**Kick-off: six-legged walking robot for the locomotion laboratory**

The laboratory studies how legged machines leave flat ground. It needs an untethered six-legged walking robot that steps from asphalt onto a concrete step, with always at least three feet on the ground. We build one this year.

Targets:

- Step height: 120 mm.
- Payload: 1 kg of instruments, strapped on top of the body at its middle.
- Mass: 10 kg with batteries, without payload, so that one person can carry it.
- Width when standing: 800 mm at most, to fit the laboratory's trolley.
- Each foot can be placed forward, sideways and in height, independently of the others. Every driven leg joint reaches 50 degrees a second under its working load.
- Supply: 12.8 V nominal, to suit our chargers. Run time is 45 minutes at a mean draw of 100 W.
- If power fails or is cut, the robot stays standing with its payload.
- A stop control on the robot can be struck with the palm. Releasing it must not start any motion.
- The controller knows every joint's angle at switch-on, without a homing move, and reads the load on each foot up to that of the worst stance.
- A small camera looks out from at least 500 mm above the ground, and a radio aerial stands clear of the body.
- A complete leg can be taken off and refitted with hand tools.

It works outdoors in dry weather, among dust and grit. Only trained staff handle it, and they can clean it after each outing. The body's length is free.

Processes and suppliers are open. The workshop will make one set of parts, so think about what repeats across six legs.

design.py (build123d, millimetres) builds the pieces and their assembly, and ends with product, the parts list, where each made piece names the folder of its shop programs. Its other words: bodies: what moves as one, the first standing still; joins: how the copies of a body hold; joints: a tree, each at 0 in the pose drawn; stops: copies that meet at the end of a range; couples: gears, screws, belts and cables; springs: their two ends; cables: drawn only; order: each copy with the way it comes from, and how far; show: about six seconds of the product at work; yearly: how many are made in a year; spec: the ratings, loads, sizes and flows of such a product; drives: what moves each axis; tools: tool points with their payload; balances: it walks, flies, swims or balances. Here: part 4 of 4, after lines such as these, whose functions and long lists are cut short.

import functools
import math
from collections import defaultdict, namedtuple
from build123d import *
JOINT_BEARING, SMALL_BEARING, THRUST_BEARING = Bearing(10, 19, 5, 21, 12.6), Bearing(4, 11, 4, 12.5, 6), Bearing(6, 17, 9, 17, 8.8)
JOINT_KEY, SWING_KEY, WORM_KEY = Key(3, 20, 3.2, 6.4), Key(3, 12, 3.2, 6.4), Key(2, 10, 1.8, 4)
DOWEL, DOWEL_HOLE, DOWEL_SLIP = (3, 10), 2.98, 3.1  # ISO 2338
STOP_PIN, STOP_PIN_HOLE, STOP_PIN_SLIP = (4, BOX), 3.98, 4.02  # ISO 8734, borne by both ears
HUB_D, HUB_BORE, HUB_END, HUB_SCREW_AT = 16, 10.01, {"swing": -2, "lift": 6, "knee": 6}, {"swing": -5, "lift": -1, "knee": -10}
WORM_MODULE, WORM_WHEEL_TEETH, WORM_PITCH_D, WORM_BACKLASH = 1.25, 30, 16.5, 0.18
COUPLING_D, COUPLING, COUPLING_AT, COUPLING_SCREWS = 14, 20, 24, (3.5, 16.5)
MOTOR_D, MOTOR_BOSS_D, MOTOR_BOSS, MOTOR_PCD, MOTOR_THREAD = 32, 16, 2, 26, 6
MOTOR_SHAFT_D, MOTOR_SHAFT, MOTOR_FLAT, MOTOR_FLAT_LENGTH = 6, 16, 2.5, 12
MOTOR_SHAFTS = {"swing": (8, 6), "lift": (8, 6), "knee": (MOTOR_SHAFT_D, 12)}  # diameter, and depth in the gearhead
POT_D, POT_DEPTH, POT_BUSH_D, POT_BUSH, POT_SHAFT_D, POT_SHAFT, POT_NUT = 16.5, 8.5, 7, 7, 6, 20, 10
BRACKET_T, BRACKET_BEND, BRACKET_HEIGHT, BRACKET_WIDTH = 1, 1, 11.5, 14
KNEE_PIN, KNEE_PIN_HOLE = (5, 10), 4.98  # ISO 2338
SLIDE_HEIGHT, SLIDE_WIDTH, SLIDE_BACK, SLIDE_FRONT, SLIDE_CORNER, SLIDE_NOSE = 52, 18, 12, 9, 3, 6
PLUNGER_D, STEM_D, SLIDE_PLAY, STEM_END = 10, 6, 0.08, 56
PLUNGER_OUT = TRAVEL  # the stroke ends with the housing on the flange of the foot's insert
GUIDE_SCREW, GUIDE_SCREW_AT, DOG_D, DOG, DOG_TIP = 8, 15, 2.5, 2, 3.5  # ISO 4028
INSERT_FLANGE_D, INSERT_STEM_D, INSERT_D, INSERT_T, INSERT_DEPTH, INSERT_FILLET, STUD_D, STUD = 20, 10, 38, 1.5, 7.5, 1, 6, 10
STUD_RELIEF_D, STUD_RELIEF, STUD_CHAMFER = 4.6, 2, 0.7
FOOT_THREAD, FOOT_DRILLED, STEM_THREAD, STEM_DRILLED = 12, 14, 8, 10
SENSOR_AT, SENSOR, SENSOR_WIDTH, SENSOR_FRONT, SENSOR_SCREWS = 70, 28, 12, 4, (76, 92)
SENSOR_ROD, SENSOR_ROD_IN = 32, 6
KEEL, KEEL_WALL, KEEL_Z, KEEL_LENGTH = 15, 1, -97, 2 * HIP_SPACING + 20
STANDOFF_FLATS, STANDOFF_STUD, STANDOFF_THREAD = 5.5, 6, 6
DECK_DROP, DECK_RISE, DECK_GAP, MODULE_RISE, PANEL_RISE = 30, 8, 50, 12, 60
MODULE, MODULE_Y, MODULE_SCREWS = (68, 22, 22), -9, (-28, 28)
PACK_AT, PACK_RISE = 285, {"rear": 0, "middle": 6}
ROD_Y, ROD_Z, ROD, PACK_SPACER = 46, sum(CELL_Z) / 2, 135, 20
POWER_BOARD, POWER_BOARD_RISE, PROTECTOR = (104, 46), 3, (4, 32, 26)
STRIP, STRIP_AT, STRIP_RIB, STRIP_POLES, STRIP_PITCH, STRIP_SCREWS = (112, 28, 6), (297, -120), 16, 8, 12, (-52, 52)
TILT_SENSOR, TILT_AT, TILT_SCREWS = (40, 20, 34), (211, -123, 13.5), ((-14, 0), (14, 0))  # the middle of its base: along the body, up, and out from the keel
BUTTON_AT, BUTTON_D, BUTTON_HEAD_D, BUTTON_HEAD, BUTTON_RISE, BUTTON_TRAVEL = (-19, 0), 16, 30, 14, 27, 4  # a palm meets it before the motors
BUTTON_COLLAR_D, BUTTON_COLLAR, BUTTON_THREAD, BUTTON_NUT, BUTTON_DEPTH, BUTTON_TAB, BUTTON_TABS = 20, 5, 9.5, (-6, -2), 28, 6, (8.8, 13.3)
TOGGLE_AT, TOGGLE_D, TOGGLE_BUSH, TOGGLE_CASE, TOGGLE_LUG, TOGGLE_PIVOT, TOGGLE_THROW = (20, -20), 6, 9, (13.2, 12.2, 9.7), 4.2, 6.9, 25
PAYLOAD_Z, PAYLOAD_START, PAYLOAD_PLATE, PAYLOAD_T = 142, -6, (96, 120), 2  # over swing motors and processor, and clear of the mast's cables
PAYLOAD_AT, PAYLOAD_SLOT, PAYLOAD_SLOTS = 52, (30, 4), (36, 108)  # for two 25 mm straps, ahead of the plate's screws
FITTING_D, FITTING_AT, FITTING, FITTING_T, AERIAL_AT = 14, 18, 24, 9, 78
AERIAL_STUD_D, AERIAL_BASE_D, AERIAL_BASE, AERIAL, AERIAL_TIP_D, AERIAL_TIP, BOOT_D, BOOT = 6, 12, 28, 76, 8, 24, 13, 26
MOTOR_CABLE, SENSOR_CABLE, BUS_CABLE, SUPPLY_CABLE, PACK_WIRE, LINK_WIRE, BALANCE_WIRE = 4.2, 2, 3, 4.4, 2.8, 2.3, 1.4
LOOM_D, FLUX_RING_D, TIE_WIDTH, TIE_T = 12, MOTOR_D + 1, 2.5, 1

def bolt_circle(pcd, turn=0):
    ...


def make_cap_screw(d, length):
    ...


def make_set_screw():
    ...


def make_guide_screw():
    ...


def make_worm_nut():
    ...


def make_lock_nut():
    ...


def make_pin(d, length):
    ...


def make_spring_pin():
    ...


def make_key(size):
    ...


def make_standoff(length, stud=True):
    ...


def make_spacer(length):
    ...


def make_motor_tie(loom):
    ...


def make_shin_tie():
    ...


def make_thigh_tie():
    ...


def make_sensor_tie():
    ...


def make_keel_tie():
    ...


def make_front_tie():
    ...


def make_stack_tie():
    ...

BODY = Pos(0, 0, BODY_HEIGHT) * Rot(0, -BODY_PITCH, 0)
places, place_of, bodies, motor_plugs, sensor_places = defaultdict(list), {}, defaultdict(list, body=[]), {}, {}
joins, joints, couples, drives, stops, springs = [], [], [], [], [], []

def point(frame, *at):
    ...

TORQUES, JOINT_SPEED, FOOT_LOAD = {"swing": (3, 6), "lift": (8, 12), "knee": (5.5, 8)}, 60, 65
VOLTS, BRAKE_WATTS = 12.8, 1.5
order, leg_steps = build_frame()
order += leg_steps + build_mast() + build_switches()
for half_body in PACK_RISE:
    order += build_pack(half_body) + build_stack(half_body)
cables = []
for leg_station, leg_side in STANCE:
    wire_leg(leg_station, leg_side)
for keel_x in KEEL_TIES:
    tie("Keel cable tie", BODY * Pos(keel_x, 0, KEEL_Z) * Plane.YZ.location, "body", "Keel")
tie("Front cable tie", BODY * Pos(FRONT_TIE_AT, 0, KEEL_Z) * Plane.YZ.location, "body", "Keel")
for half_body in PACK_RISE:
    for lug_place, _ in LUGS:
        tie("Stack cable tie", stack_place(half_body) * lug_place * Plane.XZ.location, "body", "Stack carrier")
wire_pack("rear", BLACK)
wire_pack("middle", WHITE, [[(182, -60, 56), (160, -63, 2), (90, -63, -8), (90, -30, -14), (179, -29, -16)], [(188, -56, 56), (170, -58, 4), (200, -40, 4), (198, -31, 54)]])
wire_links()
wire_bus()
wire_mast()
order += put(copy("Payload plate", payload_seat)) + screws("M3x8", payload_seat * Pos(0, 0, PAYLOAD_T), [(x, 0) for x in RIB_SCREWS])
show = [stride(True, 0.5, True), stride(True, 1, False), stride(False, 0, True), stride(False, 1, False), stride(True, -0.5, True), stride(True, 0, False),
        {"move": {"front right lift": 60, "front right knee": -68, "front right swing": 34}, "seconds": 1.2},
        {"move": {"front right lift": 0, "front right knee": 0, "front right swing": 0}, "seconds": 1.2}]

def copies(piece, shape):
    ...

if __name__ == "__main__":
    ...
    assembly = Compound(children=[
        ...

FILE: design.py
        *copies("Swing key", make_key(SWING_KEY)),  # Swing key
        *copies("Worm key", make_key(WORM_KEY)),  # Worm key
        *copies("Standoff 8", make_standoff(DECK_RISE)),  # Standoff 8
        *copies("Standoff 12", make_standoff(MODULE_RISE)),  # Standoff 12
        *copies("Standoff 30", make_standoff(DECK_DROP, stud=False)),  # Standoff 30
        *copies("Standoff 50", make_standoff(DECK_GAP)),  # Standoff 50
        *copies("Stop pin", make_pin(*STOP_PIN)),  # Stop pin
        *copies("Knee stop pin", make_pin(*KNEE_PIN)),  # Knee stop pin
        *copies("Spring pin", make_spring_pin()),  # Spring pin
        *copies("Dowel pin", make_pin(*DOWEL)),  # Dowel pin
        *copies("Spacer 3", make_spacer(POWER_BOARD_RISE)),  # Spacer 3
        *copies("Spacer 15", make_spacer(KEEL)),  # Spacer 15
        *copies("Spacer 6", make_spacer(PACK_RISE["middle"])),  # Spacer 6
        *copies("Spacer 20", make_spacer(PACK_SPACER)),  # Spacer 20
        *copies("Lock nut M3", make_lock_nut()),  # Lock nut M3
        *copies("Thin nut M6, thread lock", make_worm_nut()),  # Thin nut M6, thread lock
        *copies("Guide screw, thread lock", make_guide_screw()),  # Guide screw, thread lock
        *copies("Set screw M3x4, thread lock", make_set_screw()),  # Set screw M3x4, thread lock
        *copies("Screw M3x5, thread lock", make_cap_screw(3, 5)),  # Screw M3x5, thread lock
        *copies("Screw M3x6, thread lock", make_cap_screw(3, 6)),  # Screw M3x6, thread lock
        *copies("Screw M3x8, thread lock", make_cap_screw(3, 8)),  # Screw M3x8, thread lock
        *copies("Screw M3x12, thread lock", make_cap_screw(3, 12)),  # Screw M3x12, thread lock
        *copies("Screw M3x16, thread lock", make_cap_screw(3, 16)),  # Screw M3x16, thread lock
        *copies("Screw M3x35, thread lock", make_cap_screw(3, 35)),  # Screw M3x35, thread lock
        *copies("Screw M3x70, thread lock", make_cap_screw(3, 70)),  # Screw M3x70, thread lock
        *copies("Screw M4x8, thread lock", make_cap_screw(4, 8)),  # Screw M4x8, thread lock
        *copies("Screw M4x10, thread lock", make_cap_screw(4, 10)),  # Screw M4x10, thread lock
        *copies("Screw M3x12, nylon patch", make_cap_screw(3, 12)),  # Screw M3x12, nylon patch
        *copies("Bolt M3x25", make_cap_screw(3, 25)),  # Bolt M3x25
        *copies("Bolt M3x30", make_cap_screw(3, 30)),  # Bolt M3x30
        *copies("Bolt M3x35", make_cap_screw(3, 35)),  # Bolt M3x35
        *copies("Hip cable tie", make_motor_tie(LOOM_D)),  # Hip cable tie
        *copies("Thigh cable tie", make_thigh_tie()),  # Thigh cable tie
        *copies("Sensor cable tie", make_sensor_tie()),  # Sensor cable tie
        *copies("Knee cable tie", make_motor_tie(MOTOR_CABLE)),  # Knee cable tie
        *copies("Shin cable tie", make_shin_tie()),  # Shin cable tie
        *copies("Keel cable tie", make_keel_tie()),  # Keel cable tie
        *copies("Front cable tie", make_front_tie()),  # Front cable tie
        *copies("Stack cable tie", make_stack_tie()),  # Stack cable tie
    ])


# ---------------------------------------------------------------- product

ALUMINIUM, SHEET_ALUMINIUM, HARD_ALUMINIUM = "aluminium 6061-T6", "aluminium 5052-H32", "aluminium 7075-T6"
SHAFT_STEEL, CASE_STEEL, ABS = "alloy steel 42CrMo4", "case-hardening steel 16MnCr5", "ABS"


def made(material, finish, *names, **more):
    return {name: {"folder": name.lower().replace(" ", "_"), "material": material, "finish": finish, **more} for name in names}


def bought(name, material, finish, grams, *threads, **more):
    return {"bought": name, "material": material, "finish": finish, "grams": grams, **({"threads": list(threads)} if threads else {}), **more}


def thread(male, d, pitch, z0, z1, at=(0, 0)):
    return {"male": male, "d": d, "pitch": pitch, "from": [*at, z0], "to": [*at, z1]}


def tapped_m3(spots, z0, z1):
    return [thread(False, 3, 0.5, z0, z1, spot) for spot in spots]


def tapped_across(heights, x0, x1):
    return [{"male": False, "d": 3, "pitch": 0.5, "from": [x0, 0, z], "to": [x1, 0, z]} for z in heights]


def gear_motor_pieces(joint, watts, ratio, rpm, torque, gearhead_grams, motor_grams, shaft_grams, brake_grams=0):
    name, unit = joint.capitalize(), f"planetary gear motor {MOTOR_D} mm, 12 V, {watts} W, {ratio}:1, {rpm} rpm, {torque} N m, encoder, suppression capacitors"
    unit += f", shaft {MOTOR_SHAFTS[joint][0]} mm with {'flat' if joint == 'knee' else 'cross hole'}"
    unit += f", spring-applied brake 0.03 N m {BRAKE_WATTS} W on the rotor, closing in 20 ms" if brake_grams else ""
    return {f"{name} gearhead": bought(unit, "steel", "steel", gearhead_grams, *tapped_m3(bolt_circle(MOTOR_PCD), 0, -MOTOR_THREAD)),
            f"{name} motor": bought(unit, "zinc steel", "#8f9aa3 paint", motor_grams),
            f"{name} motor shaft": bought(unit, "steel C45", "steel", shaft_grams),
            **({f"{name} brake": bought(unit, "zinc steel", "#8f9aa3 paint", brake_grams)} if brake_grams else {})}


def bearing_pieces(kind, name, size, grams):
    unit = f"{name}-2RS, {size.bore} x {size.outside} x {size.width}, sealed"
    return {f"{kind} bearing {ring} ring": bought(unit, "bearing steel 100Cr6", "steel", mass) for ring, mass in zip(("outer", "inner"), grams)}


def standoff_piece(length, stud=True):
    name = f"{'male-female' if stud else 'female-female'} hexagon standoff M3 x {length}, 5.5 across flats, aluminium"
    foot = thread(True, 3, 0.5, 0, -STANDOFF_STUD) if stud else thread(False, 3, 0.5, 0, STANDOFF_THREAD)
    return {f"Standoff {length}": bought(name, "aluminium", "#c9c27a paint", round(0.07 * length, 1), foot, thread(False, 3, 0.5, length, length - STANDOFF_THREAD))}


ANGLE_SENSOR = "conductive-plastic rotary potentiometer, 16 mm, 10k linear, with D shaft 20, M7 nut and three-pole plug"
FOOT_SENSOR = "linear potentiometer 13 mm, 5k, M3 rod"
PROCESSOR = "processor module with radio modem, display and RS-485, 9 to 18 V, 2 W"
TERMINAL_STRIP = "barrier terminal strip, 8 poles, 6.3 mm tabs, 30 A, with four two-pole jumpers"
STOP_BUTTON = "emergency stop button 16 mm, 30 mm head, twist release, 1 NC"
MAIN_SWITCH = "miniature toggle switch with M6 bush and nut, DPDT, 5 A 28 V"
BULLET_CAMERA, STUB_AERIAL = "bullet camera 15 mm on a stem, 12 V 0.6 W", "stub aerial 2.4 GHz with M6 stud and cap nut"

product = {
    "name": "Six-legged walking robot",
    "yearly": 1,
    "pieces": {
        **made(ALUMINIUM, "aluminium", "Hip carrier", "Spine end", "Centre coupling", "Keel", "Keel post", "Left hip bracket", "Right hip bracket",
               "Left thigh", "Right thigh", "Left knee housing", "Right knee housing", "Motor lantern", "Shin head", "Shin tube", "Slide housing",
               "Mast socket", "Payload clamp", "Mast", "Mast ring", "Mast cap", "Camera arm", "Cross clamp", "Aerial rod", "Switch post", "Wheel spacer", "Joint sleeve", "Swing sleeve"),
        **made(ALUMINIUM, "black anodised", "Spine tube"),
        **made(SHEET_ALUMINIUM, "aluminium", "Sensor bracket", "Stack carrier", "Strip plate", "Switch panel", "Payload plate"),
        **made(SHEET_ALUMINIUM, "#b9b356 paint", "Pack frame"),
        **made(HARD_ALUMINIUM, "aluminium", "Joint shaft"),
        **made(HARD_ALUMINIUM, "aluminium", "Plunger", threads=[thread(False, STUD_D, 1, -PLUNGER_OUT, FOOT_THREAD - PLUNGER_OUT)]),
        **made(ALUMINIUM, "aluminium", "Foot insert", threads=[thread(True, STUD_D, 1, STUD_RELIEF, STUD)]),
        **made(CASE_STEEL, "blackened steel", "Pinion", "Lift wheel"),
        **made(CASE_STEEL, "browned steel", "Swing wheel"),
        **made(SHAFT_STEEL, "blackened steel", "Worm shaft"),
        **made("spring steel", "steel", "Foot spring"),
        **made("nickel silver", "nickel", "Cell strap", "Cell tab"),
        **made(ABS, "black plastic", "Cell holder"),
        **made("PA12", "#2438a8 plastic", "Aerial fitting"),
        **made("felt", "grey felt", "Wiper"),
        **made("foam", "black rubber", "Cell pad"),  # self-adhesive
        # For one robot the feet are poured in a printed mould of the same halves, not pressed in a steel one
        **made("silicone", "#8fcf86 rubber", "Green foot", folder="foot"),
        **made("silicone", "#d9505e rubber", "Red foot", folder="foot"),
        **made("silicone", "#e3d8a4 rubber", "Yellow foot", folder="foot"),
        **made("FR4", "#b5b243 plastic", "Leg board"),
        **made("FR4", "black plastic", "Power board"),
        **gear_motor_pieces("swing", 10, 150, 33, 1.15, 112, 92, 8.2, 22),
        **gear_motor_pieces("lift", 20, 190, 32, 2.9, 112, 108, 8.2, 22),
        **gear_motor_pieces("knee", 20, 28, 300, 0.49, 85, 108, 6),
        "Worm": bought(f"stock worm, module {WORM_MODULE}, one start, right hand, pitch diameter {WORM_PITCH_D}, hardened and ground, bore 6 with keyway", "alloy steel 42CrMo4", "steel", 23),
        "Worm wheel": bought(f"stock worm wheel, throated, module {WORM_MODULE}, {WORM_WHEEL_TEETH} teeth, 12 N m, bore 10 with keyway and set screw hole", "aluminium bronze", "bronze", 63.5,
                             {"male": False, "d": 3, "pitch": 0.5, "from": [0, HUB_D / 2, HUB_SCREW_AT["knee"]], "to": [0, HUB_BORE / 2, HUB_SCREW_AT["knee"]]}),
        **bearing_pieces("Joint", "flanged ball bearing F6800", JOINT_BEARING, (4.3, 1.7)),
        **bearing_pieces("Small", "flanged ball bearing F694", SMALL_BEARING, (1.5, 0.5)),
        **bearing_pieces("Thrust", "double-row angular contact ball bearing 30/6", THRUST_BEARING, (7.8, 2.2)),  # static rating 1.4 kN, for a worm's thrust of 0.43 at peak
        "Coupling": bought("flexible slit coupling 14 x 20, bores 6, 1 N m", "aluminium", "#d8481c paint", 6, *tapped_across(COUPLING_SCREWS, COUPLING_D / 2, MOTOR_SHAFT_D / 2)),
        "Angle sensor": bought(ANGLE_SENSOR, "zinc steel", "zinc steel", 6.5, thread(True, POT_BUSH_D, 0.75, 1, POT_BUSH)),
        "Angle sensor shaft": bought(ANGLE_SENSOR, "aluminium", "aluminium", 1.6),
        "Angle sensor nut": bought(ANGLE_SENSOR, "nickel brass", "nickel", 0.8, thread(False, POT_BUSH_D, 0.75, BRACKET_T + 0.5, BRACKET_T + 2.5)),
        "Slide bush": bought("plain sleeve bush 10 x 14 x 10, plastic", "filled pa6 with solid lubricant", "dark grey plastic", 1.1),
        **{f"{where} bush": bought("flanged plain bush 6 x 8 x 6, flange 12, plastic", "filled pa6 with solid lubricant", "dark grey plastic", 0.28) for where in ("Stem", "Pinion")},
        "Foot sensor": bought(FOOT_SENSOR, "PBT-GF30", "black plastic", 7, *tapped_across(SENSOR_SCREWS, -SLIDE_BACK, STANDOFF_THREAD - SLIDE_BACK)),
        "Foot sensor rod": bought(FOOT_SENSOR, "stainless steel", "steel", 1.8, thread(True, 3, 0.5, STEM_END - SENSOR_ROD_IN, STEM_END + 1)),
        "Cell": bought("rechargeable LiFePO4 battery cell 32700, 3.2 V 6 Ah", "nickel-plated steel", "#c8c8d0 plastic", 141),
        "Cell ring": bought("self-adhesive fish-paper insulating ring 32 x 18.5 x 0.25", "card", "#3f6b55 paint", 0.15),
        "Cell protector": bought("4S LiFePO4 protection module (BMS) with thermistor, 20 A", "FR4", "black plastic", 8),
        "Processor module": bought(PROCESSOR, "ABS", "black plastic", 32, *tapped_m3([(x, 0) for x in MODULE_SCREWS], 0, STANDOFF_STUD + 1)),
        "Processor bezel": bought(PROCESSOR, "aluminium", "aluminium", 2.6),
        "Terminal strip": bought(TERMINAL_STRIP, "PA6", "black plastic", 52, *tapped_m3([(x, 0) for x in STRIP_SCREWS], 0, STRIP[2])),
        "Red crimp terminal": bought("insulated crimp receptacle 6.3 mm, red", "brass", "#a81e34 plastic", 1.2),
        "Blue crimp terminal": bought("insulated crimp receptacle 6.3 mm, blue", "brass", "#1e3a9c plastic", 1.2),
        "Tilt sensor": bought("two-axis tilt sensor, 9 to 18 V, RS-485", "aluminium", "grey paint", 32, *tapped_m3(TILT_SCREWS, 0, STANDOFF_THREAD)),
        "Stop button": bought(STOP_BUTTON, "PA6", "black plastic", 5, thread(True, BUTTON_D, 1, -0.5, -BUTTON_THREAD)),
        "Stop button head": bought(STOP_BUTTON, "PA6", "red plastic", 6),
        "Stop button nut": bought(STOP_BUTTON, "PA6", "grey plastic", 1.5, thread(False, BUTTON_D, 1, *BUTTON_NUT)),
        "Stop button contacts": bought(STOP_BUTTON, "PA6", "grey plastic", 5),
        "Main switch": bought(MAIN_SWITCH, "brass", "red plastic", 4, thread(True, TOGGLE_D, 0.75, 0.5, TOGGLE_BUSH)),
        "Main switch lever": bought(MAIN_SWITCH, "brass", "chrome", 0.9),
        "Main switch nut": bought(MAIN_SWITCH, "brass", "nickel", 0.4, thread(False, TOGGLE_D, 0.75, 0, 2)),
        "Camera": bought(BULLET_CAMERA, "aluminium", "black paint", 18, *tapped_m3([(0, 0)], 0, STANDOFF_THREAD)),
        "Camera hood": bought(BULLET_CAMERA, "aluminium", "aluminium", 2),
        "Aerial": bought(STUB_AERIAL, "brass", "brass", 16, thread(True, AERIAL_STUD_D, 1, -2, -FITTING_T - 8)),
        "Aerial tip": bought(STUB_AERIAL, "ASA", "white plastic", 1),
        "Aerial nut": bought(STUB_AERIAL, "PA6", "#2438a8 plastic", 3, thread(False, AERIAL_STUD_D, 1, 0, 10)),
        **{f"{where} cable tie": bought("black nylon cable tie, 2.5 wide, 160 long", "PA6", "black plastic", 0.4) for where in ("Hip", "Knee", "Shin", "Keel", "Front", "Stack")},
        **{f"{where} cable tie": bought("black nylon cable tie, 2.5 wide, 100 long", "PA6", "black plastic", 0.25) for where in ("Thigh", "Sensor")},
        "Spring pin": bought("slotted spring pin ISO 8752 3 x 12, heavy duty, 6.32 kN", "spring steel", "oiled spring steel", 0.393, flexible=True),
        "Circlip": bought("shaft circlip DIN 471 10 x 1, groove 9.6 x 1.1", "spring steel", "blackened spring steel", 0.427),
        "Bore circlip": bought("bore circlip DIN 472 17 x 1, groove 17.8 x 1.1", "spring steel", "blackened spring steel", 0.7),
        "Joint shim": bought("bearing shim 10 x 12 x 0.5", "stainless steel 304", "steel", 0.13),
        "Worm spacer": bought("bearing spacer sleeve 6 x 8 x 6", "stainless steel 304", "steel", 1),
        **{f"{where} key": bought(f"parallel key DIN6885 A {key.width} x {key.width} x {key.length}, steel C45", "steel C45", "bright steel", grams)
           for where, key, grams in (("Joint", JOINT_KEY, 1.36), ("Swing", SWING_KEY, 0.8), ("Worm", WORM_KEY, 0.3))},
        "Guide screw, thread lock": bought("set screw with dog point ISO 4028 M4 x 8", "steel", "blackened steel", 0.5, thread(True, 4, 0.7, DOG, GUIDE_SCREW)),
        "Stop pin": bought("hardened dowel pin 4 m6 x 40, steel, ISO 8734", "bearing steel 100Cr6", "steel", 3.9),
        **standoff_piece(DECK_RISE), **standoff_piece(MODULE_RISE), **standoff_piece(DECK_DROP, stud=False), **standoff_piece(DECK_GAP),  # studs set with thread lock
        **{f"Spacer {length}": bought(f"aluminium round spacer M3 x {length}, plain, outside 6", "aluminium", "aluminium", round(0.0545 * length, 2))
           for length in (POWER_BOARD_RISE, PACK_RISE["middle"], KEEL, PACK_SPACER)},
        **{name: {"bought": f"ISO2338 {d}x{length}"} for name, (d, length) in (("Knee stop pin", KNEE_PIN), ("Dowel pin", DOWEL))},
        "Tie rod": {"bought": f"ROD M3x{ROD}"},
        "Lock nut M3": {"bought": "ISO10511 M3"},
        "Thin nut M6, thread lock": {"bought": "ISO4035 M6"},
        "Set screw M3x4, thread lock": {"bought": "ISO4026 M3x4"},
        **{f"Screw {size}, thread lock": {"bought": f"ISO4762 {size}"} for size in ("M3x5", "M3x6", "M3x8", "M3x12", "M3x16", "M3x35", "M3x70", "M4x8", "M4x10")},
        "Screw M3x12, nylon patch": {"bought": "ISO4762 M3x12"},  # liquid thread lock would crack the cell holders
        **{f"Bolt {size}": {"bought": f"ISO4762 {size}"} for size in ("M3x25", "M3x30", "M3x35")},
    },
    "bodies": dict(bodies),
    "joins": joins,
    "joints": joints,
    "couples": couples,
    "drives": drives,
    "stops": stops,
    "springs": springs,
    "tools": [{"on": "Payload plate-1", "at": point(BODY, PAYLOAD_AT, 0, PAYLOAD_Z + PAYLOAD_T), "payload_kg": 1}],
    "balances": True,  # it walks, always on three feet or more
    "cables": cables,
    "order": order,
    "show": show,
    "spec": {"grams": 10000, "volts": VOLTS, "watts": 100, "run_hours": 0.75,
             "loads": [{"on": "Red foot-1", "newtons": FOOT_LOAD, "way": [0, 0, 1]},
                       *[{"joint": f"middle right {joint}", "newton_metres": peak} for joint, (_, peak) in TORQUES.items()]]},
}
